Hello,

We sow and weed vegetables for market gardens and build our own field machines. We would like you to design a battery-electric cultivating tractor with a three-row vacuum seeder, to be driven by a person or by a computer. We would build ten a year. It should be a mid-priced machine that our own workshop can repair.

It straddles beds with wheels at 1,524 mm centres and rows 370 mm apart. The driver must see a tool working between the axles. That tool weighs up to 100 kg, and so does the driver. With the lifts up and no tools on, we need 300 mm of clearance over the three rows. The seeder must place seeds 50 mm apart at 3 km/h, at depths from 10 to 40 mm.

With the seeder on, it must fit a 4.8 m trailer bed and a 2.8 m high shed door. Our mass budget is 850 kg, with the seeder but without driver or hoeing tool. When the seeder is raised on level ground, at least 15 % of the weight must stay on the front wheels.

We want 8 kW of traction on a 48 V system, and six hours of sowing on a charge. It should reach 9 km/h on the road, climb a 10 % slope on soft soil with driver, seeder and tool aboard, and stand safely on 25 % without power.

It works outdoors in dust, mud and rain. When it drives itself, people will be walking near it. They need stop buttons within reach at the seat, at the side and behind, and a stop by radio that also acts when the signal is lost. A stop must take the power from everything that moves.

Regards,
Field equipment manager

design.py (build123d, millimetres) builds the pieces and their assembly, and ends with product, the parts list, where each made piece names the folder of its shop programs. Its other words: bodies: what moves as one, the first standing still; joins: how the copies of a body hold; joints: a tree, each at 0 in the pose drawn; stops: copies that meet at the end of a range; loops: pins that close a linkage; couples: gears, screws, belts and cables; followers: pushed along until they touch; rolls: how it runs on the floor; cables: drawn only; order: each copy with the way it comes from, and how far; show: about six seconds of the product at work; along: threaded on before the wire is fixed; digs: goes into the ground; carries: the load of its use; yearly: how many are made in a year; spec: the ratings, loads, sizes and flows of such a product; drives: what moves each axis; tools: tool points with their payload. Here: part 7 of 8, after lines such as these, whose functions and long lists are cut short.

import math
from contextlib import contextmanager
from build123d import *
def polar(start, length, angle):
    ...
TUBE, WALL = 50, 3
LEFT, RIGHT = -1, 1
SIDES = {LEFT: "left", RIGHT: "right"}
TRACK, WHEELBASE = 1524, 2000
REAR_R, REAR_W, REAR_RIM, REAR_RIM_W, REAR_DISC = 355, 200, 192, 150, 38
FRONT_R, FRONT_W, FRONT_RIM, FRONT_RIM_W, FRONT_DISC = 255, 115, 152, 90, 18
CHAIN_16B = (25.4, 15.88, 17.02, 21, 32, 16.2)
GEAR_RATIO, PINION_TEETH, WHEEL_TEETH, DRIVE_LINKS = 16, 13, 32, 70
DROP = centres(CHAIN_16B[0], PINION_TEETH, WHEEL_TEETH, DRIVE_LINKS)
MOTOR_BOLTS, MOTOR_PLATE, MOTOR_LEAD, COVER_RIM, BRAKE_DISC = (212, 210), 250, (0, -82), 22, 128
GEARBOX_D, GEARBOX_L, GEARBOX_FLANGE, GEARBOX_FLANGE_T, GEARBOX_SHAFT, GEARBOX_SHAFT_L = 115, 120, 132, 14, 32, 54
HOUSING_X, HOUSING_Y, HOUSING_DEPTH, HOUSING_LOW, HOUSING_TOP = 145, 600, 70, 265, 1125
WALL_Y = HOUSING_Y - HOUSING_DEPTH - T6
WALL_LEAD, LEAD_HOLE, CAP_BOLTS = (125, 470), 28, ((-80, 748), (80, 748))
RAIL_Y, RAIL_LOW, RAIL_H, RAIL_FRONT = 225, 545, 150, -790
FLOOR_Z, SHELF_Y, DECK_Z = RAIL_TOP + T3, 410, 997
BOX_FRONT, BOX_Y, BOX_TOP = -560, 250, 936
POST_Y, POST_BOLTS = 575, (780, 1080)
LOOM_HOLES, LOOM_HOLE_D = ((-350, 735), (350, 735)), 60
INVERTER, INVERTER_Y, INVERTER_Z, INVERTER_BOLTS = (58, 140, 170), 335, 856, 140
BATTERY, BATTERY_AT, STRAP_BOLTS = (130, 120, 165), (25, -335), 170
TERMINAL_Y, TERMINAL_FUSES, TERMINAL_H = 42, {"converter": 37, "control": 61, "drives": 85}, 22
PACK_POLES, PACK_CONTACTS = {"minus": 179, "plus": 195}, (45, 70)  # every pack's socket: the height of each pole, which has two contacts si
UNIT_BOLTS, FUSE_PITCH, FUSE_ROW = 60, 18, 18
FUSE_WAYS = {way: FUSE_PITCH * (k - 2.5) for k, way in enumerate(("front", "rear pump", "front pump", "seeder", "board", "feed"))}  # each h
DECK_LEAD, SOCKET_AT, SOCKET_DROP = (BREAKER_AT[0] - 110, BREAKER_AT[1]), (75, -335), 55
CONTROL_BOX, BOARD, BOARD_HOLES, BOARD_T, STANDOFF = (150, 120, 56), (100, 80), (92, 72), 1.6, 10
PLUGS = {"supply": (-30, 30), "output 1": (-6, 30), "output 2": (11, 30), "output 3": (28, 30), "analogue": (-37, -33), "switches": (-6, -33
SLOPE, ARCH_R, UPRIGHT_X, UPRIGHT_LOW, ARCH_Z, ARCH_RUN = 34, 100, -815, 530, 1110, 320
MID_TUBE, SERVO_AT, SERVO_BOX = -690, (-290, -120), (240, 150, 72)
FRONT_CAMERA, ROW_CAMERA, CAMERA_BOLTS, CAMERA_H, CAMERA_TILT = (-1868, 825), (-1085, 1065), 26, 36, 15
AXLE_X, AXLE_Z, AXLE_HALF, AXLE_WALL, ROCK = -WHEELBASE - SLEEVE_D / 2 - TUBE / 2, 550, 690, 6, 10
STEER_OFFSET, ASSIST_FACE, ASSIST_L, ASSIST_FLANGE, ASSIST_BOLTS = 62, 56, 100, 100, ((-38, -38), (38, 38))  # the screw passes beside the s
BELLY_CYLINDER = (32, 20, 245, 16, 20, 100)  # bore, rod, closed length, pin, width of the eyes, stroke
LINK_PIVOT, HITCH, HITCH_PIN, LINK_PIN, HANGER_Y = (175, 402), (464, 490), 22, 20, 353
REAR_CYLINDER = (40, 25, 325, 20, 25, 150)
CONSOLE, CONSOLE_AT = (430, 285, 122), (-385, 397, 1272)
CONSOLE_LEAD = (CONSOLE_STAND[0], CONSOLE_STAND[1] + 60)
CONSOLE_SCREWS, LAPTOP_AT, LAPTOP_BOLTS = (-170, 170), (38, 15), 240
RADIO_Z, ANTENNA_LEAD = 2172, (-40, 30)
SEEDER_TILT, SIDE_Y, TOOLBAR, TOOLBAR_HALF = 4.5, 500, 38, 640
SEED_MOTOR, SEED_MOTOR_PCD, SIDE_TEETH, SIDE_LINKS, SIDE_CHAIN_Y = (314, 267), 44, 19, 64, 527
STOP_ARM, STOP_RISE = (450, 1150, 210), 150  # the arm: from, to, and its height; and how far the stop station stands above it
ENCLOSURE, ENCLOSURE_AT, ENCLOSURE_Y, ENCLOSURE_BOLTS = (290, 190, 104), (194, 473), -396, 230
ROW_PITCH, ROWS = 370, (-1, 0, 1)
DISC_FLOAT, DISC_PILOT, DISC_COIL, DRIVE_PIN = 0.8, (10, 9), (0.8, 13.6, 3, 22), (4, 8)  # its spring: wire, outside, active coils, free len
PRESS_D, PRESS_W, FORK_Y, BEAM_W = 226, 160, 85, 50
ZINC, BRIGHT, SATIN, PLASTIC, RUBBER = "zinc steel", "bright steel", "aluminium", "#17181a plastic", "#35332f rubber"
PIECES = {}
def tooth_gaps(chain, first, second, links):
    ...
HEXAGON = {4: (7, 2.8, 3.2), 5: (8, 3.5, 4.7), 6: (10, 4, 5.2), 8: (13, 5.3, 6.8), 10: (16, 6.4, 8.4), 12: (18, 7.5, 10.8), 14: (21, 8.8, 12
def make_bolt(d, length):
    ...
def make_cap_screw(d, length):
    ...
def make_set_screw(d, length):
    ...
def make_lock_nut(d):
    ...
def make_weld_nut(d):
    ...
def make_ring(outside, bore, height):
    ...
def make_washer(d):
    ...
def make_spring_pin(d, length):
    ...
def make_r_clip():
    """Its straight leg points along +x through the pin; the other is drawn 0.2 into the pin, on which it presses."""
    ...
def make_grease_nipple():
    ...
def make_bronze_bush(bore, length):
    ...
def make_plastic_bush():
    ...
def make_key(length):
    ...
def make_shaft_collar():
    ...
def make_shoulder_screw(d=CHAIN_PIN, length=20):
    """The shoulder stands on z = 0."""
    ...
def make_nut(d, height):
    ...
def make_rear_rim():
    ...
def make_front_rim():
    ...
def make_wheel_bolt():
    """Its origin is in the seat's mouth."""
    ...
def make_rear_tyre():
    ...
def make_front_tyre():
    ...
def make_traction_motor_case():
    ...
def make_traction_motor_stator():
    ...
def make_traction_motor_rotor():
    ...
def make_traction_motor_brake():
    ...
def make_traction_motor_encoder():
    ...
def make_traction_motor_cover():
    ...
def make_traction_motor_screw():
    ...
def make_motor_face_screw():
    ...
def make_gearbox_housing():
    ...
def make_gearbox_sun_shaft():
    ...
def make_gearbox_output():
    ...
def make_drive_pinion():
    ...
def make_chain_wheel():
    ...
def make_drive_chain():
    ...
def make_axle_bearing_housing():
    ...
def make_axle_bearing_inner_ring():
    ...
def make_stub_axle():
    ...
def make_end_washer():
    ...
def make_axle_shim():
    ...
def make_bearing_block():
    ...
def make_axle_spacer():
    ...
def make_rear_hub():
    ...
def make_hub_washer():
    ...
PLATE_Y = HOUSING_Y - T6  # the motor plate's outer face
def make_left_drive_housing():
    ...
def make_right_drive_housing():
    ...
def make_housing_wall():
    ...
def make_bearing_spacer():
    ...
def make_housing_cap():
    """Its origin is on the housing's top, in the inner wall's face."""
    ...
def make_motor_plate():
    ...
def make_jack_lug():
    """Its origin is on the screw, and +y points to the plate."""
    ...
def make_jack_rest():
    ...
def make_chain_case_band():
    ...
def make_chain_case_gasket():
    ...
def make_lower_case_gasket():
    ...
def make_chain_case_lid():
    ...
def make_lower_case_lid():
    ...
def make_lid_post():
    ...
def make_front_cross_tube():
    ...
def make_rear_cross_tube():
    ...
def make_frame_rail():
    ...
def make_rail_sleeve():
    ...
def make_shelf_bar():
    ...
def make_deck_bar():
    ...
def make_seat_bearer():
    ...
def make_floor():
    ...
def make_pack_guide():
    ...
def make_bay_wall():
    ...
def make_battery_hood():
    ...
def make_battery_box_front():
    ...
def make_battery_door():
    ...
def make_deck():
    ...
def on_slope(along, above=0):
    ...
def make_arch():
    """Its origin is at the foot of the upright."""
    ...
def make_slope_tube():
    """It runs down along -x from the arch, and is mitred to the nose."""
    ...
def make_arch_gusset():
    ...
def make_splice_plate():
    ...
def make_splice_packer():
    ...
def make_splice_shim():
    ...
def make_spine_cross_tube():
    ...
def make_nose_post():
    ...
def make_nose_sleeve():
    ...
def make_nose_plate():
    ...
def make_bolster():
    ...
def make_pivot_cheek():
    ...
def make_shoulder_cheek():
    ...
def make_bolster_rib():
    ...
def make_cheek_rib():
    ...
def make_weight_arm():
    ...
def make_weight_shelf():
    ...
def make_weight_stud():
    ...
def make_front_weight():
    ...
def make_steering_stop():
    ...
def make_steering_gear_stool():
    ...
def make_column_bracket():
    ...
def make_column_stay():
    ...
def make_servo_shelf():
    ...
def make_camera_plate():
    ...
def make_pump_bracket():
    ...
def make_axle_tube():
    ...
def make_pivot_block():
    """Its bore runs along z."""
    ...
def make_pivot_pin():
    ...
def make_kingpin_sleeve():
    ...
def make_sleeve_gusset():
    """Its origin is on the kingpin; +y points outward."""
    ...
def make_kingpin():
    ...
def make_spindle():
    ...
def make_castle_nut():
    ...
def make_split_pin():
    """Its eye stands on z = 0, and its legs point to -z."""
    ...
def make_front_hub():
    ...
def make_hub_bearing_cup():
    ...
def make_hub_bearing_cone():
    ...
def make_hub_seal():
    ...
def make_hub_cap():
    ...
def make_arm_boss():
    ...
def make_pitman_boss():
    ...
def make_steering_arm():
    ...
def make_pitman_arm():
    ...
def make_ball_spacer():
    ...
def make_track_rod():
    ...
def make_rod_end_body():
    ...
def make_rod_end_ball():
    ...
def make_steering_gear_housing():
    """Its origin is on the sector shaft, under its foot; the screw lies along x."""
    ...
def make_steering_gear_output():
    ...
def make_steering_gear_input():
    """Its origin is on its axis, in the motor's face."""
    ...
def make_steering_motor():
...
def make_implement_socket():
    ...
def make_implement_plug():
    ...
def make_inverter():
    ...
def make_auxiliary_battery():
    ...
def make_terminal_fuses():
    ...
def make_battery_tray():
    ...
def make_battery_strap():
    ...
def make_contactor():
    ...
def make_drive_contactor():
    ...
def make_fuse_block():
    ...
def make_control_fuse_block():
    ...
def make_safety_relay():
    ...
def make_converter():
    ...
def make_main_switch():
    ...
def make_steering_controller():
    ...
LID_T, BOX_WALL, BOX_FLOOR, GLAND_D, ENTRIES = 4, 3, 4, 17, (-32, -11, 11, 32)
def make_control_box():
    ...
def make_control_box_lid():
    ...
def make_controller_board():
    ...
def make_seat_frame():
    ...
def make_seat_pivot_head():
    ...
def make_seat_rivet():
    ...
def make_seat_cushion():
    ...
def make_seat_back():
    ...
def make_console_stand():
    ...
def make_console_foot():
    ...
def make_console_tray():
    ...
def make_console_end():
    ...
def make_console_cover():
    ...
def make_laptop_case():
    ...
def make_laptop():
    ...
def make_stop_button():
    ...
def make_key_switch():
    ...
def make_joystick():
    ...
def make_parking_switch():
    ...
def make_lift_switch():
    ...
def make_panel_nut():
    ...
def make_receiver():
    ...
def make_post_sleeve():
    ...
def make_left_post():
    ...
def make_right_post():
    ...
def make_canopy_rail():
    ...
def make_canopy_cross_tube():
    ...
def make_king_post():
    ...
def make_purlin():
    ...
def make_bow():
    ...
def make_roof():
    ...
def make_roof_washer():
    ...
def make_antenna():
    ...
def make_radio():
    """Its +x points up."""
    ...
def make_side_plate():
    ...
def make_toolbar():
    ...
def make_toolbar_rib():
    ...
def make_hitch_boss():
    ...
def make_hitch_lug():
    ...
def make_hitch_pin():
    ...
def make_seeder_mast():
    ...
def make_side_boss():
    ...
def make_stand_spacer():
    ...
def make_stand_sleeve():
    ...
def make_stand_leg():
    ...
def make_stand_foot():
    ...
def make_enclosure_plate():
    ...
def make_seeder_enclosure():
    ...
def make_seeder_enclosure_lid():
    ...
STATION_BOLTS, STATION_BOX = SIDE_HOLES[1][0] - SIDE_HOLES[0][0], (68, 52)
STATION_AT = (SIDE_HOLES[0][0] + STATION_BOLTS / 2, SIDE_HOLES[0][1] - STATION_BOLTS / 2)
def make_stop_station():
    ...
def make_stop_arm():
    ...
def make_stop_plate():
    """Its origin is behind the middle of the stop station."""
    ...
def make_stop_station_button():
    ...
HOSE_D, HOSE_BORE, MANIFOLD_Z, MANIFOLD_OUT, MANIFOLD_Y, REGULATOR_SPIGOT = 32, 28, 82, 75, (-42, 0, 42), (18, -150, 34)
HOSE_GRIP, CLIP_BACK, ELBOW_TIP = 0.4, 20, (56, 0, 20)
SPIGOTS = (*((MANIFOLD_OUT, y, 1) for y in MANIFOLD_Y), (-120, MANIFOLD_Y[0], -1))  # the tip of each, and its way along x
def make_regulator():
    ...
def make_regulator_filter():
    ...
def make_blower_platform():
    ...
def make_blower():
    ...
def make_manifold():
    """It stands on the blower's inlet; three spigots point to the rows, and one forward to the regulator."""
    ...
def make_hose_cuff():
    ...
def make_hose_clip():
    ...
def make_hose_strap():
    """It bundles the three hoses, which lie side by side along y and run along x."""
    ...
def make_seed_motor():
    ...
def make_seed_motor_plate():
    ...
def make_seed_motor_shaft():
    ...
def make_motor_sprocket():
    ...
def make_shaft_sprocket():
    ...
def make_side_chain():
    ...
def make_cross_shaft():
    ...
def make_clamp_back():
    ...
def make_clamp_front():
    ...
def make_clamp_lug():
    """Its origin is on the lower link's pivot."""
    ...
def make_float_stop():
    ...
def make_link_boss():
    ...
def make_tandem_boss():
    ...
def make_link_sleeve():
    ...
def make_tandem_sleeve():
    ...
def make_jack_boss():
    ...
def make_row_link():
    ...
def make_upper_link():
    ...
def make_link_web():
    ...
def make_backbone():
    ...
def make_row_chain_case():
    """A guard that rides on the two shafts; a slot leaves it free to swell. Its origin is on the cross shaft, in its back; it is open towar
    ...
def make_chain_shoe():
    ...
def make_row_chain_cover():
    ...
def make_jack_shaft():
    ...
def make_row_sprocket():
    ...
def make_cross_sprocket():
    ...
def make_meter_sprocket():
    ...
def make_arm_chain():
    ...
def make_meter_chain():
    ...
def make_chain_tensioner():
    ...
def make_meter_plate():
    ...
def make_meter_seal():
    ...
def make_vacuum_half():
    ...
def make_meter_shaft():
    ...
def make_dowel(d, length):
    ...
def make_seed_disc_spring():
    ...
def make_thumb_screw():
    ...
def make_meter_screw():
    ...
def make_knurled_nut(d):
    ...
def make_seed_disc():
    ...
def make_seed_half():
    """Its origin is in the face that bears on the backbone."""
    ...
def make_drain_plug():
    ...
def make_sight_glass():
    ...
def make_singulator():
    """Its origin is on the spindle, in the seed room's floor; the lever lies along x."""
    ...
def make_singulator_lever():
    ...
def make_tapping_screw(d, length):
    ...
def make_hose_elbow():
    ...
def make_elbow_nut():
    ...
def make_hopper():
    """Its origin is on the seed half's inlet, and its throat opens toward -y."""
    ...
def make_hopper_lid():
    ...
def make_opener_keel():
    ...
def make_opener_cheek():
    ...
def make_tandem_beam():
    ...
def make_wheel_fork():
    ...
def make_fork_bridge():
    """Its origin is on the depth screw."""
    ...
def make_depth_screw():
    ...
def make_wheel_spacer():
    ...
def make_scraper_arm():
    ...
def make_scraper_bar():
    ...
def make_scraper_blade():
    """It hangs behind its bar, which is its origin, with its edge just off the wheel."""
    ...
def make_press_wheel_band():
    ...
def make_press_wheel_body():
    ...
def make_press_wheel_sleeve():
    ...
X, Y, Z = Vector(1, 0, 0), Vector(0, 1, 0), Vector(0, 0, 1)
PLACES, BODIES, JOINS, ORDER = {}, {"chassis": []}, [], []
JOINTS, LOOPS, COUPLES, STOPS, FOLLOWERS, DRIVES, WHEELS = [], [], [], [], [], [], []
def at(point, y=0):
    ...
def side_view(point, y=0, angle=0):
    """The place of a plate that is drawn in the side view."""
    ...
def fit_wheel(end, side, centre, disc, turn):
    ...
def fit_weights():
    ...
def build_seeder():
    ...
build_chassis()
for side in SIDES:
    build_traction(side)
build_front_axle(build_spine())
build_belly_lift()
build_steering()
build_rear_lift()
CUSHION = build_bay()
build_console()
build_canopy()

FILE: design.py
build_seeder()
for side in SIDES:
    fit_wheel("Rear", side, (0, REAR_R), REAR_DISC, tooth_gaps(CHAIN_16B, PINION_TEETH, WHEEL_TEETH, DRIVE_LINKS)[1] - 90)
    fit_wheel("Front", side, (-WHEELBASE, FRONT_R), FRONT_DISC, 0)
fit_weights()


# ---------------------------------------------------------------- cables and hoses

CABLES = []
RED_LEAD, BLACK_LEAD, GREY_LEAD, PHASE_LEAD = "#b3261e rubber", "black rubber", "#6f7276 rubber", "#d96a1c rubber"


def lead(copy, point, way, length=40):
    """A terminal on a copy, and the first corner of the cable that leaves it."""
    name, number = copy.rsplit("-", 1)
    place = PLACES[name][int(number) - 1]
    return [(place * Pos(Vector(point) + way * out)).position for out in (0, length)]


def cable(d, finish, *way, bend=3.5):
    """way: its corners, which are rounded to so many diameters; at a body's name it hangs free, and goes on with that body."""
    runs, through = [["chassis"]], []
    for item in way:
        runs.append([item]) if isinstance(item, str) else runs[-1].append(Vector(item))
    for body, *corners in (run for run in runs if len(run) > 1):
        legs = [b - a for a, b in zip(corners, corners[1:])]
        wish = [0, *(bend * d * math.tan(math.radians(a.get_angle(b)) / 2) for a, b in zip(legs, legs[1:])), 0]
        share = [min(1, 0.98 * leg.length / (wish[k] + wish[k + 1] + 1e-9)) for k, leg in enumerate(legs)]
        reach = [0, *(wish[k] * min(share[k - 1:k + 1]) for k in range(1, len(legs))), 0]
        for k, leg in enumerate(legs):
            ahead = leg.normalized()
            ends = [corners[k] + ahead * reach[k], corners[k + 1] - ahead * reach[k + 1]]
            if (ends[1] - ends[0]).length < d / 2:
                ends = ends[:1] if k < len(legs) - 1 else ends[1:]
            through += [[body, [round(value, 1) for value in end], [round(value, 3) + 0.0 for value in ahead]] for end in ends]
    CABLES.append({"d": d, "finish": finish, "through": through})


def stud(copy, x, y, height, rise=40):
    return lead(copy, (x, y, height + 8), Z, rise)


def inverter(side, number, out=50):
    """Its studs, counted from the inside: minus, plus and the three phases."""
    return stud(f"Inverter-{(side + 3) // 2}", -60, side * 25 * (number - 2), INVERTER[0], out)


def socket(side, pole, contact, out):
    return lead(f"Battery pack-{(side + 3) // 2}", (0, PACK_CONTACTS[contact], PACK_POLES[pole]), X, out)


def fuse(way, row, rise):
    """Row -1 is plus, and row 1 the negative bus; a lead of two cores starts at its plus stud."""
    return stud("Fuse block-1", FUSE_WAYS[way], FUSE_ROW * row, 34, rise)


def control_fuse(number, rise):
    return stud("Control fuse block-1", 18 * number - 27, 0, 30, rise)


def entry(box, size, number, out=45, up=0):
    return lead(f"{box}-1", (BOX_WALL - size[0] / 2, ENTRIES[number], 30 + up), -X, out)


def wire_board(box, size, body, plugs):
    """Inside a box, the cores run from each entry to their plugs on the board."""
    top = BOX_FLOOR + STANDOFF + BOARD_T + 9
    for number, plug in plugs:
        mouth = lead(f"{box}-1", (BOX_WALL - size[0] / 2, ENTRIES[number], 30), X, 12)
        cable(3, GREY_LEAD, body, *mouth, *lead(f"{box}-1", (*PLUGS[plug], top), Z, 18)[::-1])


def wire_traction():
    (hole_x, hole_y), over = DECK_LEAD, DECK_Z + 165
    cable(11, RED_LEAD, *socket(LEFT, "plus", 1, 50), *socket(RIGHT, "plus", 0, 50)[::-1])
    cable(11, BLACK_LEAD, *socket(LEFT, "minus", 1, 68), *socket(RIGHT, "minus", 0, 68)[::-1])
    cable(11, RED_LEAD, *socket(RIGHT, "plus", 1, 45), (45, hole_y + 9, 893), (hole_x, hole_y + 9, 935), (hole_x, hole_y + 9, over - 15), *stud("Main switch-1", -35, 20, 92, 50)[::-1])
    cable(11, BLACK_LEAD, *stud("Main switch-1", 35, 20, 92, 70), (hole_x + 9, hole_y - 8, over + 5), (hole_x + 9, hole_y - 8, 880), *stud("Contactor-1", -18, 0, 72)[::-1])
    cable(9, RED_LEAD, *stud("Contactor-1", 18, 0, 72, 138), *inverter(RIGHT, 1, 32)[::-1])
    cable(9, RED_LEAD, *stud("Contactor-1", 18, 0, 72, 50), (97, 262, 835), (97, 262, 940), (97, -262, 940), *inverter(LEFT, 1, 150)[::-1])
    cable(9, BLACK_LEAD, *socket(RIGHT, "minus", 1, 85), (85, 285, 916), *inverter(RIGHT, 0)[::-1])
    cable(9, BLACK_LEAD, *socket(LEFT, "minus", 0, 36), (36, -285, 916), *inverter(LEFT, 0)[::-1])
    for side in SIDES:
        face, low = side * (PLATE_Y + GEARBOX_FLANGE_T), REAR_R + DROP + MOTOR_LEAD[1]
        for number, angle in enumerate((90, 180, 0, 270)):  # three phases; brake, encoder and winding sensor
            a, b = polar((0, 0), 7.5, angle)
            x, z, between = -WALL_LEAD[0], REAR_R + WALL_LEAD[1] + 17 - 11 * number, side * (WALL_Y + 33)
            start = [(a, face, low + b), (a, between, low + b), (x, between, z), (x, side * 470, z)]
            if number < 3:
                end = inverter(side, 4 - number, 32 + 4 * number)
                cable(9, PHASE_LEAD, *start, (x, side * 414, z), (end[1].X, side * 406, 878), end[1], end[0], bend=3)
            else:
                cable(6, GREY_LEAD, *start, *lead(f"Inverter-{(side + 3) // 2}", (30, side * INVERTER[1] / 2, 30), Y * side, 25)[::-1])


def wire_bay():
    converter = lambda x, y, drop: stud("Converter-1", x, y, 48, drop)
    minus = lambda rise: stud("Auxiliary battery-1", -45, TERMINAL_Y, BATTERY[2], rise)
    fused = lambda way, rise: stud("Terminal fuses-1", TERMINAL_FUSES[way], TERMINAL_Y, TERMINAL_H, rise)
    cable(5, RED_LEAD, *inverter(LEFT, 1, 22), (-45, -262, 932), *converter(-55, 20, 9)[::-1], bend=3)
    cable(5, BLACK_LEAD, *inverter(LEFT, 0, 60), (-10, -200, 932), *converter(-55, -20, 9)[::-1], bend=3)
    cable(7, RED_LEAD, *converter(55, 20, 12), *fused("converter", 36)[::-1], bend=3)
    cable(7, BLACK_LEAD, *converter(55, -20, 12), (30, -262, 932), *minus(40)[::-1], bend=3)
    drives = lambda way, rise: stud("Drive contactor-1", way * 18, 0, 72, rise)
    relay = lambda way, rise: stud("Safety relay-1", way * 25, 0, 90, rise)
    cable(11, RED_LEAD, *fused("drives", 49), (113, 272, 942), *drives(1, 70)[::-1], bend=3)
    cable(11, RED_LEAD, *drives(-1, 42), *fuse("feed", -1, 80)[::-1], bend=3)
    cable(11, BLACK_LEAD, *minus(85), (92, -275, 956), (113, -215, 956), (113, 290, 956), (100, 320, 880), *fuse("feed", 1, 130)[::-1], bend=3)
    cable(6, BLACK_LEAD, *fuse("board", -1, 70), (-60, 262, 830), (-60, 258, 940), (-105, 250, 950), *entry("Control box", CONTROL_BOX, 0, 45, -4)[::-1])
    cable(5, RED_LEAD, *fused("control", 36), (128, -250, 929), (128, 310, 929), (-56, 328, 900), (-56, 328, 1125), *stud("Main switch-1", -35, -20, 92, 25)[::-1])
    cable(5, RED_LEAD, *stud("Main switch-1", 35, -20, 92, 42), (-40, 351, 1142), (-40, 351, 900), *control_fuse(3, 120)[::-1])
    cable(5, BLACK_LEAD, *fuse("board", 1, 32), (30, 402, 772), *control_fuse(1, 36)[::-1])
    cable(5, BLACK_LEAD, *control_fuse(2, 89), *relay(1, 29)[::-1])
    cable(5, BLACK_LEAD, *relay(-1, 20), (34, 325, 816), (34, 325, 748), *lead("Contactor-1", (40, 0, 50), X, 14)[::-1], bend=3)
    cable(5, BLACK_LEAD, *relay(-1, 34), (33, 268, 830), *lead("Drive contactor-1", (-40, -12, 30), -X, 12)[::-1], bend=3)
    cable(6, GREY_LEAD, *entry("Control box", CONTROL_BOX, 0, 56, 4), (-117, 250, 958), *lead("Inverter-2", (-85, -40, 30), -X, 17)[::-1], bend=3)
    cable(6, GREY_LEAD, *entry("Control box", CONTROL_BOX, 3, 56, 4), (-117, -250, 958), *lead("Inverter-1", (-85, 40, 30), -X, 17)[::-1], bend=3)
    wire_board("Control box", CONTROL_BOX, "chassis", ((0, "supply"), (1, "output 1"), (1, "output 2"), (1, "output 3"), (1, "switches"), (1, "analogue"), (3, "analogue"), *((number, "CAN") for number in range(4))))
    cable(5, BLACK_LEAD, *lead("Seat frame-1", (0, 80, 20), Y, 40), (-60, 290, 1008), (-66, 340, 1030), (-66, 340, 870), (60, 325, 850), *relay(-1, 22)[::-1])
    behind = lambda number, side: [*lead(f"Stop button-{number}", (0, -9.5, -36), -Y, 40), (109, side * 545, 795), (-WALL_LEAD[0], side * 545, 802)]
    cable(5, BLACK_LEAD, *behind(2, LEFT), (-115, -480, 800), *lead("Stop button-1", (0, 9.5, -36), Y, 40)[::-1])
    cable(5, BLACK_LEAD, *behind(3, RIGHT), (-WALL_LEAD[0], 412, 802), (-70, 410, 808), (60, 408, 836), *stud("Safety relay-1", 25, 0, 90, 42)[::-1])
    post = [(-HOUSING_X - 12, POST_Y - 30, z) for z in (2060, 1170)]
    cable(5, BLACK_LEAD, *lead("Radio-1", (-65, 0, 90), -X, 47), (-90, POST_Y - 30, 2060), *post, (-68, 352, 1090), (-68, 352, 885), (70, 345, 845), *relay(1, 34)[::-1])


def out_of_bay(angle):
    """Through the right hole in the bay's front wall."""
    y, z = polar(LOOM_HOLES[1], 16, angle)
    return [(-100, y, z), (-200, y, z)]


def from_controller(number, angle):
    return [*entry("Control box", CONTROL_BOX, number, 40, -3), (-100, 252, 955 - 8 * number), (-72, 256, 900), (-72, 258, 790), (-72, out_of_bay(angle)[0][1], out_of_bay(angle)[0][2]), out_of_bay(angle)[1]]


def wire_console():
    x, y, floor = *CONSOLE_LEAD, CONSOLE_AT[2]
    inside = lambda point, z: (CONSOLE_AT[0] + point[0], CONSOLE_AT[1] + point[1], floor + z)
    laptop = [inside(LAPTOP_AT, 70), inside(LAPTOP_AT, CONSOLE[2])]
    rise = lambda a, b, low: [(x + a, y + b, low), (x + a, y + b, floor + 35)]
    cable(8, BLACK_LEAD, *control_fuse(0, 55), (-50, 372, 791), (-85, 350, 751), out_of_bay(90)[1], *rise(7, 0, 751), *laptop)
    cable(9, GREY_LEAD, *from_controller(1, 135), *rise(-6, -4, 746), *lead("Joystick-1", (0, 0, -42), -Z, 42)[::-1])
    cable(4, GREY_LEAD, *lead("Joystick-1", (8, 0, -42), -Z, 30), inside(LAPTOP_AT, 50), laptop[1])  # the bus goes on to the computer
    for first, second in (("Joystick-1", "Lift switch-1"), ("Lift switch-1", "Lift switch-2"), ("Lift switch-2", "Parking switch-1"), ("Parking switch-1", "Key switch-1")):
        cable(4, GREY_LEAD, *lead(first, (0, 0, -42), -Z, 20), *lead(second, (0, 0, -42), -Z, 20)[::-1])
    cable(6, BLACK_LEAD, *stud("Safety relay-1", 25, 0, 90, 24), (60, 400, 820), (-75, 410, 760), (-85, 361, 746), out_of_bay(45)[1], *rise(-2, 8, 746), *lead("Key switch-1", (0, 0, -42), -Z, 25)[::-1])
    for first, second in (("Key switch-1", "Stop button-5"), ("Stop button-5", "Stop button-4")):
        cable(5, BLACK_LEAD, *lead(first, (0, 0, -42), -Z, 22), *lead(second, (0, 0, -42), -Z, 22)[::-1])
    cable(5, GREY_LEAD, *lead("Receiver-1", (75, 0, 60), X, 25), (-330, y, 1195), *rise(-9, 5, 1205), *laptop)
    post = [(-HOUSING_X - 22, POST_Y - 30, z) for z in (2080, 1190)]
    down = [(-230, 420, 1185), (-350, 320, 1200)]
    cable(5, BLACK_LEAD, *lead("Radio-1", (-65, 0, 60), -X, 28), (-90, POST_Y - 30, 2079), *post, *down, *lead("Receiver-1", (75, 12, 80), X, 28)[::-1])
    under = [(-140, 70, 2335), (-140, POST_Y - 45, 2335), (-140, POST_Y - 45, 2240), (-HOUSING_X - 30, POST_Y - 30, 2200)]
    cable(5, BLACK_LEAD, *lead("Antenna-1", (*ANTENNA_LEAD, 8), -Z, 50), *under, (-HOUSING_X - 30, POST_Y - 30, 1200), (-235, 425, 1196), (-355, 325, 1210), *lead("Receiver-1", (75, 0, 85), X, 36)[::-1])


def to_spine(lane):
    """Past the battery box, under the speed lever and up the inside of the right arch."""
    y, z = RAIL_Y - TUBE / 2 - 9 - 15 * lane, 705
    return [(-330, 325 + 15 * lane, 722), (-590, 300 + 15 * lane, 718), (-650, y, 718), (-700, y - 4, z), (UPRIGHT_X, y - 4, z), (UPRIGHT_X, y, 1090), (-900, y, 1190), at(on_slope(-60), y)]

def wire_front():
    slope = lambda along, y, above=0: at(on_slope(along, above), y)
    servo = lambda end, y, out=45: lead("Steering controller-1", (end * SERVO_BOX[0] / 2, y, 40), X * end, out)
    lanes = [RAIL_Y - TUBE / 2 - 9 - 15 * lane for lane in range(4)]
    cable(14, BLACK_LEAD, *fuse("front", -1, 22), (-80, 350, 762), (-95, 350, 719), out_of_bay(270)[1], *to_spine(0), slope(-110, -80, -68), *servo(1, -40)[::-1])
    cable(10, GREY_LEAD, *from_controller(2, 180), *to_spine(1), slope(-90, -120, -68), *servo(1, 0)[::-1])
    for number, (y, finish) in enumerate(zip(PUMP_STUDS, (RED_LEAD, BLACK_LEAD))):  # round the battery box and up the left arch
        x, lane, (inner, outer) = BOX_FRONT - 12 - 11 * number, 11 * number - lanes[0], out_of_bay(-40 * number)
        cable(9, finish, *fuse("front pump", 2 * number - 1, 34 + 14 * number), (-72, inner[1] + 14 * number, 774 + 14 * number), (-86, *inner[1:]), outer, (x, 345, 740), (x, lane, 740), (-700, lane + 4, 705),
              (UPRIGHT_X, lane + 4, 705), (UPRIGHT_X, lane, 1090), (-900, lane, 1190), slope(-60, lane), slope(-105, lane, -50), slope(-150, y / 2 - 250, -109),
              *lead("Front pump motor-1", (-PUMP_X - 136, y, 0), -X, 40)[::-1], bend=3)
    cable(6, GREY_LEAD, *servo(-1, 20, 70), slope(-480, -300, -60), slope(-440, -381, 20), *lead("Front valve coils-1", (-34, PUMP_Y + 21, -5), -X, 40)[::-1])
    cable(11, BLACK_LEAD, *servo(-1, -20), slope(-640, -110, -45), slope(-740, -110, -45), (-1720, -125, 700), *lead("Steering motor-1", (ASSIST_L - 14, -78, -52), -Y, 50)[::-1])
    cable(5, GREY_LEAD, *servo(-1, -50), slope(-520, 100, -30), slope(-600, 105, 45), "belly barrel", *lead("Belly barrel-1", (70, 21, 0), Y, 25)[::-1])
    cable(5, GREY_LEAD, *servo(-1, -60), slope(-560, lanes[0], -35), slope(-740, lanes[0], -35), (-1790, lanes[0], 650), (-1930, lanes[0], 660), (-1960, 240, 670),
          "front axle", (-2010, 330, 590), (AXLE_X, 400, 580), (AXLE_X, 540, 580), (-2000, 560, 610), (-2000, 580, 725), *lead("Angle sensor-1", (0, 0, 16), Z, 28)[::-1])
    to_laptop = lambda y: [(-252, y, 722), (-252, y, CONSOLE_AT[2] + 30), (CONSOLE_AT[0] + LAPTOP_AT[0], CONSOLE_AT[1] + LAPTOP_AT[1], CONSOLE_AT[2] + 70), (CONSOLE_AT[0] + LAPTOP_AT[0], CONSOLE_AT[1] + LAPTOP_AT[1], CONSOLE_AT[2] + CONSOLE[2])]
    cable(6, GREY_LEAD, *lead("Camera-1", (0, -22, 18), -Y, 40), (ROW_CAMERA[0], lanes[2], ROW_CAMERA[1] + 62), *to_spine(2)[::-1], *to_laptop(343))
    cable(6, GREY_LEAD, *lead("Camera-2", (0, -22, 18), -Y, 45), (-1700, 225, 745), slope(-780, RAIL_Y, 30), slope(-200, RAIL_Y - 10, 30), slope(-120, lanes[3], 20), *to_spine(3)[::-1], *to_laptop(328))
    y, z = LOOM_HOLES[0]
    cable(5, BLACK_LEAD, *lead("Lever sensor-1", (10, -36, 15), -Y, 20), (-725, -268, 670), (-725, -262, 538), (-690, -RAIL_Y, 538), (-240, -RAIL_Y, 538), (-215, y, 560), (-215, y, z), (-75, y, z), (-62, -258, 790), (-62, -258, 934), (-100, -100, 945), (-105, 130, 950), *entry("Control box", CONTROL_BOX, 3, 38, -4)[::-1])


def wire_lifts():
    front = lambda port, out: lead("Front pump block-1", (port, 0, -PUMP_Z - 14), -Z, out)
    rear = lambda port, out: lead("Rear pump block-1", (port, 0, -PUMP_Z - 14), -Z, out)
    port = lambda barrel, cylinder, far, out: lead(barrel, (cylinder[2] - GLAND - 24 if far else PISTON_START, 0, cylinder[0] / 2 + 16), Z, out)[::-1]
    cable(13, BLACK_LEAD, *front(20, 70), (-1480, -150, 1060), (-1510, -20, 1050), "belly barrel", *port("Belly barrel-1", BELLY_CYLINDER, False, 40))
    cable(13, BLACK_LEAD, *front(-20, 110), (-1530, -170, 1000), (-1600, -40, 1000), "belly barrel", *port("Belly barrel-1", BELLY_CYLINDER, True, 40))
    cable(13, BLACK_LEAD, *rear(-20, 40), (372, 345, 950), "rear barrel", *port("Rear barrel-1", REAR_CYLINDER, False, 30))
    cable(13, BLACK_LEAD, *rear(20, 150), (395, 360, 830), "rear barrel", *port("Rear barrel-1", REAR_CYLINDER, True, 40))
    for number, (y, finish) in enumerate(zip(PUMP_STUDS, (RED_LEAD, BLACK_LEAD))):
        cable(9, finish, *fuse("rear pump", 2 * number - 1, 130 - 12 * number), (165, 376 + y, 870 - 12 * number), (165, 376 + y, 1020), (135, 376 + y, 1060), *lead("Rear pump motor-1", (-PUMP_X - 136, y, 0), -X, 34)[::-1], bend=3)
    cable(6, GREY_LEAD, *entry("Control box", CONTROL_BOX, 1, 30, 5), (-90, 258, 935), (60, 270, 935), (120, 360, 940), (200, 420, 950), *lead("Rear valve coils-1", (-34, PUMP_Y + 21, -5), -X, 60)[::-1])
    cable(5, GREY_LEAD, *lead("Rear valve coils-1", (-23, PUMP_Y + 21, -40), -Z, 60), (330, 400, 900), "rear barrel", *lead("Rear barrel-1", (150, 0, 25), Z, 30)[::-1])


def wire_seeder():
    box = lambda number, out: entry("Seeder enclosure", ENCLOSURE, number, out)
    socket_lead = lambda x, z: lead("Implement socket-1", (x, -26, z), -Y, 40)[::-1]
    plug_lead = lambda y: lead("Implement plug-1", (132, y, SOCKET_DROP), X, 70)
    cable(12, BLACK_LEAD, *fuse("seeder", -1, 95), (80, 280, 860), (98, 280, 972), (98, -250, 972), *socket_lead(23, 25))
    cable(6, GREY_LEAD, *entry("Control box", CONTROL_BOX, 2, 30, 5.2), (-90, 110, 960), (100, 100, 984), (113, 60, 984), *socket_lead(36, 13))
    cable(12, BLACK_LEAD, *plug_lead(-5), (330, -320, 800), "seeder", (470, -330, 690), (540, -400, 690), *box(3, 130)[::-1])
    cable(6, GREY_LEAD, *plug_lead(6), (335, -338, 810), "seeder", (470, -345, 705), (545, -410, 705), *box(2, 110)[::-1])
    mouth = lambda number, out: lead("Seeder enclosure-1", (BOX_WALL - ENCLOSURE[0] / 2, ENTRIES[number], 34), X, out)
    for number, out in ((0, 35), (1, 25)):  # the supplies of blower and seed motor pass the board by
        cable(6, RED_LEAD, "seeder", *mouth(3, out), *mouth(number, out)[::-1])
    in_seeder = lambda *point: (side_view(HITCH, 0, SEEDER_TILT) * Pos(*point)).position
    cable(5, BLACK_LEAD, *lead("Stop button-1", (9.5, 0, -36), X, 60), (-20, -345, 975), *lead("Implement socket-1", (-42, 0, 22), -X, 25)[::-1])
    cable(5, BLACK_LEAD, *socket_lead(14, 10)[::-1], (91, 272, 987), (118, 335, 900), *stud("Safety relay-1", 25, 0, 90, 50)[::-1])
    cable(5, BLACK_LEAD, "seeder", *lead("Stop station-1", (SEED_MOTOR[0] - STATION_AT[0], STATION_AT[1] - SEED_MOTOR[1], 0), -Z, 50), in_seeder(230, 380, 262), in_seeder(230, -330, 262),
          *entry("Seeder enclosure", ENCLOSURE, 1, 70, 6)[::-1])
    tail = lambda number, side: [*lead(f"Stop station-{number}", (0, -STATION_BOX[0] / 2, 20), -Y, 25), in_seeder(STOP_ARM[1] + 25, side * 516, 188)]
    cable(5, BLACK_LEAD, "seeder", *tail(3, RIGHT), in_seeder(395, 516, 191), *lead("Stop station-1", (10, STATION_BOX[0] / 2, 20), Y, 25)[::-1])
    cable(5, BLACK_LEAD, "seeder", *tail(2, LEFT), in_seeder(455, -516, 188), in_seeder(455, -516, 90), in_seeder(440, -485, 85), in_seeder(230, -470, 150),
          *entry("Seeder enclosure", ENCLOSURE, 1, 80, -6)[::-1])
    cable(4, GREY_LEAD, "seeder", *mouth(2, 18), *mouth(1, 18)[::-1])  # the stop loop passes the board by too
    stub, spigot = lead("Regulator-1", REGULATOR_SPIGOT, -Y, 100), lead("Manifold-1", (*SPIGOTS[3][:2], MANIFOLD_Z), -X, 100)
    cable(HOSE_D, "#26272a plastic", "seeder", *stub, (spigot[1].X + 40, spigot[1].Y, stub[1].Z), *spigot[::-1], bend=3)
    cable(7, BLACK_LEAD, "seeder", *box(1, 110), (660, -330, 715), *lead("Seed motor-1", (0, 0, -153.5), -Z, 50)[::-1])
    cable(8, BLACK_LEAD, "seeder", *box(0, 90), (665, -300, 740), (670, -290, 860), *lead("Blower-1", (-56, 0, 50), -X, 50)[::-1])
    wire_board("Seeder enclosure", ENCLOSURE, "seeder", ((3, "supply"), (2, "CAN"), (1, "output 1"), (1, "switches"), (0, "output 2"), (0, "output 3")))
    for number, (row, y) in enumerate(zip(ROWS, MANIFOLD_Y), 1):
        lane, spigot = row * ROW_PITCH - 64, lead("Manifold-1", (MANIFOLD_OUT, y, MANIFOLD_Z), X, 135)
        cable(HOSE_D, "#26272a plastic", "seeder", *spigot, (spigot[1].X + 10, spigot[1].Y + (lane - spigot[1].Y) * 0.15, 930), (825 + 5 * row, lane + 70 * (row < 0), 740), (850, lane, 660),
              f"row {number}", *lead(f"Hose elbow-{number}", ELBOW_TIP, X, 60)[::-1], bend=3)
        for side in SIDES:
            y = row * ROW_PITCH + side * 42
            cable(8, ZINC, f"row {number} tandem", *lead(f"Tandem beam-{2 * number + (side - 1) // 2}", (150, 0, -BEAM_W / 2), -Z, 60), (1190, y, 20), (1330, row * ROW_PITCH + side * 4, 8))


wire_traction()
wire_bay()
wire_console()
wire_front()
wire_lifts()
wire_seeder()


def placed(name, piece):
    return [place * piece for place in PLACES[name]]


if __name__ == "__main__":
    assembly = Compound(children=[
        *placed("R-clip", make_r_clip()),  # R-clip
        *placed("Grease nipple", make_grease_nipple()),  # Grease nipple
        *placed("Plastic bush", make_plastic_bush()),  # Plastic bush
        *placed("Shaft collar", make_shaft_collar()),  # Shaft collar
        *placed("Shoulder screw", make_shoulder_screw()),  # Shoulder screw
        *placed("Rear rim", make_rear_rim()),  # Rear rim
        *placed("Front rim", make_front_rim()),  # Front rim
        *placed("Wheel bolt", make_wheel_bolt()),  # Wheel bolt
        *placed("Rear tyre", make_rear_tyre()),  # Rear tyre
        *placed("Front tyre", make_front_tyre()),  # Front tyre
        *placed("Traction motor case", make_traction_motor_case()),  # Traction motor case
        *placed("Traction motor stator", make_traction_motor_stator()),  # Traction motor stator
        *placed("Traction motor rotor", make_traction_motor_rotor()),  # Traction motor rotor
        *placed("Traction motor brake", make_traction_motor_brake()),  # Traction motor brake
        *placed("Traction motor encoder", make_traction_motor_encoder()),  # Traction motor encoder
        *placed("Traction motor cover", make_traction_motor_cover()),  # Traction motor cover
        *placed("Traction motor screw", make_traction_motor_screw()),  # Traction motor screw
        *placed("Motor face screw", make_motor_face_screw()),  # Motor face screw
        *placed("Gearbox housing", make_gearbox_housing()),  # Gearbox housing
        *placed("Gearbox sun shaft", make_gearbox_sun_shaft()),  # Gearbox sun shaft
        *placed("Gearbox output", make_gearbox_output()),  # Gearbox output
        *placed("Drive pinion", make_drive_pinion()),  # Drive pinion
        *placed("Chain wheel", make_chain_wheel()),  # Chain wheel
        *placed("Drive chain", make_drive_chain()),  # Drive chain
        *placed("Axle bearing housing", make_axle_bearing_housing()),  # Axle bearing housing
        *placed("Axle bearing inner ring", make_axle_bearing_inner_ring()),  # Axle bearing inner ring
        *placed("Stub axle", make_stub_axle()),  # Stub axle
        *placed("End washer", make_end_washer()),  # End washer
        *placed("Axle shim", make_axle_shim()),  # Axle shim
        *placed("Bearing block", make_bearing_block()),  # Bearing block
        *placed("Axle spacer", make_axle_spacer()),  # Axle spacer
        *placed("Rear hub", make_rear_hub()),  # Rear hub
        *placed("Hub washer", make_hub_washer()),  # Hub washer
        *placed("Left drive housing", make_left_drive_housing()),  # Left drive housing
        *placed("Right drive housing", make_right_drive_housing()),  # Right drive housing
        *placed("Housing wall", make_housing_wall()),  # Housing wall
        *placed("Bearing spacer", make_bearing_spacer()),  # Bearing spacer
        *placed("Housing cap", make_housing_cap()),  # Housing cap
        *placed("Motor plate", make_motor_plate()),  # Motor plate
        *placed("Jack lug", make_jack_lug()),  # Jack lug
        *placed("Jack rest", make_jack_rest()),  # Jack rest
        *placed("Chain case band", make_chain_case_band()),  # Chain case band
        *placed("Chain case gasket", make_chain_case_gasket()),  # Chain case gasket
        *placed("Lower case gasket", make_lower_case_gasket()),  # Lower case gasket
        *placed("Chain case lid", make_chain_case_lid()),  # Chain case lid
        *placed("Lower case lid", make_lower_case_lid()),  # Lower case lid
        *placed("Lid post", make_lid_post()),  # Lid post
        *placed("Front cross tube", make_front_cross_tube()),  # Front cross tube
        *placed("Rear cross tube", make_rear_cross_tube()),  # Rear cross tube
        *placed("Frame rail", make_frame_rail()),  # Frame rail
        *placed("Rail sleeve", make_rail_sleeve()),  # Rail sleeve
        *placed("Shelf bar", make_shelf_bar()),  # Shelf bar
        *placed("Deck bar", make_deck_bar()),  # Deck bar
        *placed("Seat bearer", make_seat_bearer()),  # Seat bearer
        *placed("Floor", make_floor()),  # Floor
        *placed("Pack guide", make_pack_guide()),  # Pack guide
        *placed("Bay wall", make_bay_wall()),  # Bay wall
        *placed("Battery hood", make_battery_hood()),  # Battery hood
        *placed("Battery box front", make_battery_box_front()),  # Battery box front
        *placed("Battery door", make_battery_door()),  # Battery door
        *placed("Deck", make_deck()),  # Deck
        *placed("Arch", make_arch()),  # Arch
        *placed("Slope tube", make_slope_tube()),  # Slope tube
        *placed("Arch gusset", make_arch_gusset()),  # Arch gusset
        *placed("Splice plate", make_splice_plate()),  # Splice plate
        *placed("Splice packer", make_splice_packer()),  # Splice packer
        *placed("Splice shim", make_splice_shim()),  # Splice shim
        *placed("Spine cross tube", make_spine_cross_tube()),  # Spine cross tube
        *placed("Nose post", make_nose_post()),  # Nose post
        *placed("Nose sleeve", make_nose_sleeve()),  # Nose sleeve
        *placed("Nose plate", make_nose_plate()),  # Nose plate
        *placed("Bolster", make_bolster()),  # Bolster
        *placed("Pivot cheek", make_pivot_cheek()),  # Pivot cheek
        *placed("Shoulder cheek", make_shoulder_cheek()),  # Shoulder cheek
        *placed("Bolster rib", make_bolster_rib()),  # Bolster rib
        *placed("Cheek rib", make_cheek_rib()),  # Cheek rib
        *placed("Weight arm", make_weight_arm()),  # Weight arm
        *placed("Weight shelf", make_weight_shelf()),  # Weight shelf
        *placed("Weight stud", make_weight_stud()),  # Weight stud
        *placed("Front weight", make_front_weight()),  # Front weight
        *placed("Steering stop", make_steering_stop()),  # Steering stop
        *placed("Steering gear stool", make_steering_gear_stool()),  # Steering gear stool
        *placed("Column bracket", make_column_bracket()),  # Column bracket
        *placed("Column stay", make_column_stay()),  # Column stay
        *placed("Servo shelf", make_servo_shelf()),  # Servo shelf
        *placed("Camera plate", make_camera_plate()),  # Camera plate
        *placed("Pump bracket", make_pump_bracket()),  # Pump bracket
        *placed("Axle tube", make_axle_tube()),  # Axle tube
        *placed("Pivot block", make_pivot_block()),  # Pivot block
        *placed("Pivot pin", make_pivot_pin()),  # Pivot pin
        *placed("Kingpin sleeve", make_kingpin_sleeve()),  # Kingpin sleeve
        *placed("Sleeve gusset", make_sleeve_gusset()),  # Sleeve gusset
        *placed("Kingpin", make_kingpin()),  # Kingpin
        *placed("Spindle", make_spindle()),  # Spindle
        *placed("Castle nut", make_castle_nut()),  # Castle nut
        *placed("Split pin", make_split_pin()),  # Split pin
        *placed("Front hub", make_front_hub()),  # Front hub
        *placed("Hub bearing cup", make_hub_bearing_cup()),  # Hub bearing cup
        *placed("Hub bearing cone", make_hub_bearing_cone()),  # Hub bearing cone
        *placed("Hub seal", make_hub_seal()),  # Hub seal
        *placed("Hub cap", make_hub_cap()),  # Hub cap
        *placed("Arm boss", make_arm_boss()),  # Arm boss
        *placed("Pitman boss", make_pitman_boss()),  # Pitman boss
        *placed("Steering arm", make_steering_arm()),  # Steering arm
        *placed("Pitman arm", make_pitman_arm()),  # Pitman arm
        *placed("Ball spacer", make_ball_spacer()),  # Ball spacer
        *placed("Track rod", make_track_rod()),  # Track rod
        *placed("Rod end body", make_rod_end_body()),  # Rod end body
        *placed("Rod end ball", make_rod_end_ball()),  # Rod end ball
        *placed("Steering gear housing", make_steering_gear_housing()),  # Steering gear housing
        *placed("Steering gear output", make_steering_gear_output()),  # Steering gear output
        *placed("Steering gear input", make_steering_gear_input()),  # Steering gear input
        *placed("Steering motor", make_steering_motor()),  # Steering motor
        *placed("Steering motor shaft", make_steering_motor_shaft()),  # Steering motor shaft
        *placed("Cardan yoke", make_cardan_yoke()),  # Cardan yoke
        *placed("Cardan cross", make_cardan_cross()),  # Cardan cross
        *placed("Steering column", make_steering_column()),  # Steering column
        *placed("Steering wheel", make_steering_wheel()),  # Steering wheel
        *placed("Sensor bracket", make_sensor_bracket()),  # Sensor bracket
        *placed("Angle sensor", make_angle_sensor()),  # Angle sensor
        *placed("Sensor magnet", make_sensor_magnet()),  # Sensor magnet
        *placed("Camera", make_camera()),  # Camera
        *placed("Speed lever", make_speed_lever()),  # Speed lever
        *placed("Lever grip", make_lever_grip()),  # Lever grip
        *placed("Lever saddle", make_lever_saddle()),  # Lever saddle
        *placed("Lever sensor", make_lever_sensor()),  # Lever sensor
        *placed("Lever sensor rotor", make_lever_sensor_rotor()),  # Lever sensor rotor
        *placed("Neutral sector", make_neutral_sector()),  # Neutral sector
        *placed("Plunger lug", make_plunger_lug()),  # Plunger lug
        *placed("Plunger body", make_plunger_body()),  # Plunger body
        *placed("Plunger ball", make_plunger_ball()),  # Plunger ball
        *placed("Lever sensor plate", make_lever_sensor_plate()),  # Lever sensor plate
        *placed("Lever pad", make_lever_pad()),  # Lever pad
        *placed("Lever gate", make_lever_gate()),  # Lever gate
        *placed("Disc spring", make_disc_spring()),  # Disc spring
        *placed("Rockshaft boss", make_rockshaft_boss()),  # Rockshaft boss
        *placed("Rockshaft hub", make_rockshaft_hub()),  # Rockshaft hub
        *placed("Arm hub", make_arm_hub()),  # Arm hub
        *placed("Chain boss", make_chain_boss()),  # Chain boss
        *placed("Hook boss", make_hook_boss()),  # Hook boss
        *placed("Lift chain", make_lift_chain()),  # Lift chain
        *placed("Top link", make_top_link()),  # Top link
        *placed("Top link ball", make_top_link_ball()),  # Top link ball
        *placed("Front pump block", make_pump_block()),  # Front pump block
        *placed("Rear pump block", make_rear_pump_block()),  # Rear pump block
        *placed("Front valve coils", make_valve_coils()),  # Front valve coils
        *placed("Rear valve coils", make_valve_coils()),  # Rear valve coils
        *placed("Front pump motor", make_pump_motor()),  # Front pump motor
        *placed("Rear pump motor", make_pump_motor()),  # Rear pump motor
        *placed("Front tank", make_front_tank()),  # Front tank
        *placed("Rear tank", make_rear_tank()),  # Rear tank
        *placed("Belly barrel", make_belly_barrel()),  # Belly barrel
        *placed("Belly ram", make_belly_ram()),  # Belly ram
        *placed("Belly rockshaft", make_belly_rockshaft()),  # Belly rockshaft
        *placed("Belly arm", make_belly_arm()),  # Belly arm
        *placed("Belly lever", make_belly_lever()),  # Belly lever
        *placed("Barrel lug", make_barrel_lug()),  # Barrel lug
        *placed("Belly top lug", make_belly_top_lug()),  # Belly top lug
        *placed("Pivot collar", make_pivot_collar()),  # Pivot collar
        *placed("Belly link", make_belly_link()),  # Belly link
        *placed("Belly cross bar", make_belly_cross_bar()),  # Belly cross bar
        *placed("Tool hook", make_tool_hook()),  # Tool hook
        *placed("Rear barrel", make_rear_barrel()),  # Rear barrel
        *placed("Rear ram", make_rear_ram()),  # Rear ram
        *placed("Rear rockshaft", make_rear_rockshaft()),  # Rear rockshaft
        *placed("Rear arm", make_rear_arm()),  # Rear arm
        *placed("Rear lever", make_rear_lever()),  # Rear lever
        *placed("Hanger", make_hanger()),  # Hanger
        *placed("Cylinder mast", make_cylinder_mast()),  # Cylinder mast
        *placed("Pump mast", make_pump_mast()),  # Pump mast
        *placed("Eye spacer", make_eye_spacer()),  # Eye spacer
        *placed("Top link lug", make_top_link_lug()),  # Top link lug
        *placed("Lower link lug", make_lower_link_lug()),  # Lower link lug
        *placed("Lower link", make_lower_link()),  # Lower link
        *placed("Link end socket", make_link_end_socket()),  # Link end socket
        *placed("Link end ball", make_link_end_ball()),  # Link end ball
        *placed("Lower link boss", make_lower_link_boss()),  # Lower link boss
        *placed("Battery pack", make_battery_pack()),  # Battery pack
        *placed("Loom grommet", make_loom_grommet()),  # Loom grommet
        *placed("Deck grommet", make_deck_grommet()),  # Deck grommet
        *placed("Console grommet", make_console_grommet()),  # Console grommet
        *placed("Motor lead grommet", make_motor_lead_grommet()),  # Motor lead grommet
        *placed("Implement socket", make_implement_socket()),  # Implement socket
        *placed("Implement plug", make_implement_plug()),  # Implement plug
        *placed("Inverter", make_inverter()),  # Inverter
        *placed("Auxiliary battery", make_auxiliary_battery()),  # Auxiliary battery
        *placed("Terminal fuses", make_terminal_fuses()),  # Terminal fuses
        *placed("Battery tray", make_battery_tray()),  # Battery tray
        *placed("Battery strap", make_battery_strap()),  # Battery strap
        *placed("Contactor", make_contactor()),  # Contactor
        *placed("Drive contactor", make_drive_contactor()),  # Drive contactor
        *placed("Fuse block", make_fuse_block()),  # Fuse block
        *placed("Control fuse block", make_control_fuse_block()),  # Control fuse block
        *placed("Safety relay", make_safety_relay()),  # Safety relay
        *placed("Converter", make_converter()),  # Converter
        *placed("Main switch", make_main_switch()),  # Main switch
        *placed("Steering controller", make_steering_controller()),  # Steering controller
        *placed("Control box", make_control_box()),  # Control box
        *placed("Control box lid", make_control_box_lid()),  # Control box lid
        *placed("Controller board", make_controller_board()),  # Controller board
        *placed("Seat frame", make_seat_frame()),  # Seat frame
        *placed("Seat pivot head", make_seat_pivot_head()),  # Seat pivot head
        *placed("Seat rivet", make_seat_rivet()),  # Seat rivet
        *placed("Seat cushion", make_seat_cushion()),  # Seat cushion
        *placed("Seat back", make_seat_back()),  # Seat back
        *placed("Console stand", make_console_stand()),  # Console stand
        *placed("Console foot", make_console_foot()),  # Console foot
        *placed("Console tray", make_console_tray()),  # Console tray
        *placed("Console end", make_console_end()),  # Console end
        *placed("Console cover", make_console_cover()),  # Console cover
        *placed("Laptop case", make_laptop_case()),  # Laptop case
        *placed("Laptop", make_laptop()),  # Laptop
        *placed("Stop button", make_stop_button()),  # Stop button
        *placed("Key switch", make_key_switch()),  # Key switch
        *placed("Joystick", make_joystick()),  # Joystick
        *placed("Parking switch", make_parking_switch()),  # Parking switch
        *placed("Lift switch", make_lift_switch()),  # Lift switch
        *placed("Panel nut", make_panel_nut()),  # Panel nut
        *placed("Receiver", make_receiver()),  # Receiver
        *placed("Post sleeve", make_post_sleeve()),  # Post sleeve
        *placed("Left post", make_left_post()),  # Left post
        *placed("Right post", make_right_post()),  # Right post
        *placed("Canopy rail", make_canopy_rail()),  # Canopy rail
        *placed("Canopy cross tube", make_canopy_cross_tube()),  # Canopy cross tube
        *placed("King post", make_king_post()),  # King post
        *placed("Purlin", make_purlin()),  # Purlin
        *placed("Bow", make_bow()),  # Bow
        *placed("Roof", make_roof()),  # Roof
        *placed("Roof washer", make_roof_washer()),  # Roof washer
        *placed("Antenna", make_antenna()),  # Antenna
        *placed("Radio", make_radio()),  # Radio
        *placed("Side plate", make_side_plate()),  # Side plate
        *placed("Toolbar", make_toolbar()),  # Toolbar
        *placed("Toolbar rib", make_toolbar_rib()),  # Toolbar rib
        *placed("Hitch boss", make_hitch_boss()),  # Hitch boss
        *placed("Hitch lug", make_hitch_lug()),  # Hitch lug
        *placed("Hitch pin", make_hitch_pin()),  # Hitch pin
        *placed("Seeder mast", make_seeder_mast()),  # Seeder mast
        *placed("Side boss", make_side_boss()),  # Side boss
        *placed("Stand spacer", make_stand_spacer()),  # Stand spacer
        *placed("Stand sleeve", make_stand_sleeve()),  # Stand sleeve
        *placed("Stand leg", make_stand_leg()),  # Stand leg
        *placed("Stand foot", make_stand_foot()),  # Stand foot
        *placed("Enclosure plate", make_enclosure_plate()),  # Enclosure plate
        *placed("Seeder enclosure", make_seeder_enclosure()),  # Seeder enclosure
        *placed("Seeder enclosure lid", make_seeder_enclosure_lid()),  # Seeder enclosure lid
        *placed("Stop arm", make_stop_arm()),  # Stop arm
        *placed("Stop plate", make_stop_plate()),  # Stop plate
        *placed("Stop station", make_stop_station()),  # Stop station
        *placed("Stop station button", make_stop_station_button()),  # Stop station button
        *placed("Regulator", make_regulator()),  # Regulator
        *placed("Regulator filter", make_regulator_filter()),  # Regulator filter
        *placed("Blower platform", make_blower_platform()),  # Blower platform
        *placed("Blower", make_blower()),  # Blower
        *placed("Manifold", make_manifold()),  # Manifold
        *placed("Hose cuff", make_hose_cuff()),  # Hose cuff
        *placed("Hose clip", make_hose_clip()),  # Hose clip
        *placed("Hose strap", make_hose_strap()),  # Hose strap
        *placed("Seed motor", make_seed_motor()),  # Seed motor
        *placed("Seed motor plate", make_seed_motor_plate()),  # Seed motor plate
        *placed("Seed motor shaft", make_seed_motor_shaft()),  # Seed motor shaft
        *placed("Motor sprocket", make_motor_sprocket()),  # Motor sprocket
        *placed("Shaft sprocket", make_shaft_sprocket()),  # Shaft sprocket
        *placed("Side chain", make_side_chain()),  # Side chain
        *placed("Cross shaft", make_cross_shaft()),  # Cross shaft
        *placed("Clamp back", make_clamp_back()),  # Clamp back
        *placed("Clamp front", make_clamp_front()),  # Clamp front
        *placed("Clamp lug", make_clamp_lug()),  # Clamp lug
        *placed("Float stop", make_float_stop()),  # Float stop
        *placed("Link boss", make_link_boss()),  # Link boss
        *placed("Tandem boss", make_tandem_boss()),  # Tandem boss
        *placed("Link sleeve", make_link_sleeve()),  # Link sleeve
        *placed("Tandem sleeve", make_tandem_sleeve()),  # Tandem sleeve
        *placed("Jack boss", make_jack_boss()),  # Jack boss
        *placed("Row link", make_row_link()),  # Row link
        *placed("Upper link", make_upper_link()),  # Upper link
        *placed("Link web", make_link_web()),  # Link web
        *placed("Backbone", make_backbone()),  # Backbone
        *placed("Row chain case", make_row_chain_case()),  # Row chain case
        *placed("Chain shoe", make_chain_shoe()),  # Chain shoe
        *placed("Row chain cover", make_row_chain_cover()),  # Row chain cover
        *placed("Jack shaft", make_jack_shaft()),  # Jack shaft
        *placed("Row sprocket", make_row_sprocket()),  # Row sprocket
        *placed("Cross sprocket", make_cross_sprocket()),  # Cross sprocket
        *placed("Meter sprocket", make_meter_sprocket()),  # Meter sprocket
        *placed("Arm chain", make_arm_chain()),  # Arm chain
        *placed("Meter chain", make_meter_chain()),  # Meter chain
        *placed("Chain tensioner", make_chain_tensioner()),  # Chain tensioner
        *placed("Meter plate", make_meter_plate()),  # Meter plate
        *placed("Meter seal", make_meter_seal()),  # Meter seal
        *placed("Vacuum half", make_vacuum_half()),  # Vacuum half
        *placed("Meter shaft", make_meter_shaft()),  # Meter shaft
        *placed("Seed disc spring", make_seed_disc_spring()),  # Seed disc spring
        *placed("Thumb screw", make_thumb_screw()),  # Thumb screw
        *placed("Meter screw", make_meter_screw()),  # Meter screw

        *placed("Seed disc", make_seed_disc()),  # Seed disc
        *placed("Seed half", make_seed_half()),  # Seed half
        *placed("Drain plug", make_drain_plug()),  # Drain plug
        *placed("Sight glass", make_sight_glass()),  # Sight glass
        *placed("Singulator", make_singulator()),  # Singulator
        *placed("Singulator lever", make_singulator_lever()),  # Singulator lever
        *placed("Hose elbow", make_hose_elbow()),  # Hose elbow
        *placed("Elbow nut", make_elbow_nut()),  # Elbow nut
        *placed("Hopper", make_hopper()),  # Hopper
        *placed("Hopper lid", make_hopper_lid()),  # Hopper lid
        *placed("Opener keel", make_opener_keel()),  # Opener keel
        *placed("Opener cheek", make_opener_cheek()),  # Opener cheek
        *placed("Tandem beam", make_tandem_beam()),  # Tandem beam
        *placed("Wheel fork", make_wheel_fork()),  # Wheel fork
        *placed("Fork bridge", make_fork_bridge()),  # Fork bridge
        *placed("Depth screw", make_depth_screw()),  # Depth screw
        *placed("Wheel spacer", make_wheel_spacer()),  # Wheel spacer
        *placed("Scraper arm", make_scraper_arm()),  # Scraper arm
        *placed("Scraper bar", make_scraper_bar()),  # Scraper bar
        *placed("Scraper blade", make_scraper_blade()),  # Scraper blade
        *placed("Press wheel band", make_press_wheel_band()),  # Press wheel band
        *placed("Press wheel body", make_press_wheel_body()),  # Press wheel body
        *placed("Press wheel sleeve", make_press_wheel_sleeve()),  # Press wheel sleeve
        *placed("Weld nut M6", make_weld_nut(6)),  # Weld nut M6
        *placed("Bronze bush 50x30", make_bronze_bush(50, 30)),  # Bronze bush 50x30
        *placed("Bronze bush 30x30", make_bronze_bush(30, 30)),  # Bronze bush 30x30
        *placed("Set screw M6x6", make_set_screw(6, 6)),  # Set screw M6x6
        *placed("Pivot bolt M14x190", make_bolt(14, 190)),  # Pivot bolt M14x190
        *placed("Lock nut M14", make_lock_nut(14)),  # Lock nut M14
        *placed("Bolt M10x60", make_bolt(10, 60)),  # Bolt M10x60
        *placed("Thin nut M10", make_nut(10, 10 / 2)),  # Thin nut M10
        *placed("Washer M10", make_washer(10)),  # Washer M10
        *placed("Bolt M10x20", make_bolt(10, 20)),  # Bolt M10x20
        *placed("Set screw M6x16", make_set_screw(6, 16)),  # Set screw M6x16
        *placed("Key 70", make_key(70)),  # Key 70
        *placed("Set screw M6x20", make_set_screw(6, 20)),  # Set screw M6x20
        *placed("Lock nut M20", make_lock_nut(20)),  # Lock nut M20
        *placed("Bolt M8x20", make_bolt(8, 20)),  # Bolt M8x20
        *placed("Bolt M10x90", make_bolt(10, 90)),  # Bolt M10x90
        *placed("Lock nut M10", make_lock_nut(10)),  # Lock nut M10
        *placed("Bolt M5x10", make_bolt(5, 10)),  # Bolt M5x10
        *placed("Bolt M8x40", make_bolt(8, 40)),  # Bolt M8x40
        *placed("Thin nut M16", make_nut(16, 16 / 2)),  # Thin nut M16
        *placed("Bolt M6x12", make_bolt(6, 12)),  # Bolt M6x12
        *placed("Bolt M5x12", make_bolt(5, 12)),  # Bolt M5x12
        *placed("Washer M20", make_washer(20)),  # Washer M20
        *placed("Spring pin 6x45", make_spring_pin(6, 45)),  # Spring pin 6x45
        *placed("Shoulder screw 16x40", make_shoulder_screw(16, 40)),  # Shoulder screw 16x40
        *placed("Washer M16", make_washer(16)),  # Washer M16
        *placed("Washer M12", make_washer(12)),  # Washer M12
        *placed("Lock nut M12", make_lock_nut(12)),  # Lock nut M12
        *placed("Pivot bolt M16x90", make_bolt(16, 90)),  # Pivot bolt M16x90
        *placed("Lock nut M16", make_lock_nut(16)),  # Lock nut M16
        *placed("Bolt M10x25", make_bolt(10, 25)),  # Bolt M10x25
        *placed("Bolt M8x30", make_bolt(8, 30)),  # Bolt M8x30
        *placed("Lock nut M8", make_lock_nut(8)),  # Lock nut M8
        *placed("Spring pin 16x60", make_spring_pin(16, 60)),  # Spring pin 16x60
        *placed("Spring pin 6x36", make_spring_pin(6, 36)),  # Spring pin 6x36
        *placed("Spring pin 6x40", make_spring_pin(6, 40)),  # Spring pin 6x40
        *placed("Thin nut M12", make_nut(12, 12 / 2)),  # Thin nut M12
        *placed("Pivot bolt M12x60", make_bolt(12, 60)),  # Pivot bolt M12x60
        *placed("Shoulder screw 20x80", make_shoulder_screw(20, 80)),  # Shoulder screw 20x80
        *placed("Shoulder screw 20x45", make_shoulder_screw(20, 45)),  # Shoulder screw 20x45
        *placed("Bronze bush 20x20", make_bronze_bush(20, 20)),  # Bronze bush 20x20
        *placed("Shoulder screw 20x90", make_shoulder_screw(20, 90)),  # Shoulder screw 20x90
        *placed("Bolt M6x20", make_bolt(6, 20)),  # Bolt M6x20
        *placed("Lock nut M6", make_lock_nut(6)),  # Lock nut M6
        *placed("Cap screw M3x8", make_cap_screw(3, 8)),  # Cap screw M3x8
        *placed("Cap screw M4x12", make_cap_screw(4, 12)),  # Cap screw M4x12
        *placed("Bolt M8x45", make_bolt(8, 45)),  # Bolt M8x45
        *placed("Bolt M8x50", make_bolt(8, 50)),  # Bolt M8x50
        *placed("Bolt M8x25", make_bolt(8, 25)),  # Bolt M8x25
        *placed("Bolt M6x8", make_bolt(6, 8)),  # Bolt M6x8
        *placed("Weld nut M5", make_weld_nut(5)),  # Weld nut M5
        *placed("Bronze bush 18x18", make_bronze_bush(18, 18)),  # Bronze bush 18x18
        *placed("Pivot bolt M12x120", make_bolt(12, 120)),  # Pivot bolt M12x120
        *placed("Meter bearing outer ring", make_ring(32, 20.5, 9)),  # Meter bearing outer ring
        *placed("Meter bearing inner ring", make_ring(20.4, 15, 9)),  # Meter bearing inner ring
        *placed("Drive pin", make_dowel(*DRIVE_PIN)),  # Drive pin
        *placed("Washer M6", make_washer(6)),  # Washer M6
        *placed("Lever screw", make_tapping_screw(4.8, 13)),  # Lever screw
        *placed("Knurled nut M8", make_knurled_nut(8)),  # Knurled nut M8
        *placed("Bolt M8x80", make_bolt(8, 80)),  # Bolt M8x80
        *placed("Washer M8", make_washer(8)),  # Washer M8
        *placed("Cap screw M5x12", make_cap_screw(5, 12)),  # Cap screw M5x12
        *placed("Pivot bolt M12x240", make_bolt(12, 240)),  # Pivot bolt M12x240
        *placed("Pivot bolt M12x220", make_bolt(12, 220)),  # Pivot bolt M12x220
        *placed("Nut M12", make_nut(12, HEXAGON[12][2])),  # Nut M12
        *placed("Pivot bolt M12x200", make_bolt(12, 200)),  # Pivot bolt M12x200
        *placed("Bolt M12x60", make_bolt(12, 60)),  # Bolt M12x60
        *placed("Cap screw M5x20", make_cap_screw(5, 20)),  # Cap screw M5x20
        *placed("Pivot bolt M12x70", make_bolt(12, 70)),  # Pivot bolt M12x70
        *placed("Bolt M8x16", make_bolt(8, 16)),  # Bolt M8x16
        *placed("Washer M22", make_washer(22)),  # Washer M22
    ])

SOWING, RUN = 38, 1500
NUMBERS = range(1, len(ROWS) + 1)


def tandems(angle):
    return {f"row {number} tandem": angle for number in NUMBERS}


product = {
    "name": "Battery-electric, driver-optional tractor with a three-row vacuum seeder",
    "yearly": 10,

    "pieces": PIECES,
    "bodies": BODIES,
    "joins": JOINS,
    "joints": JOINTS,
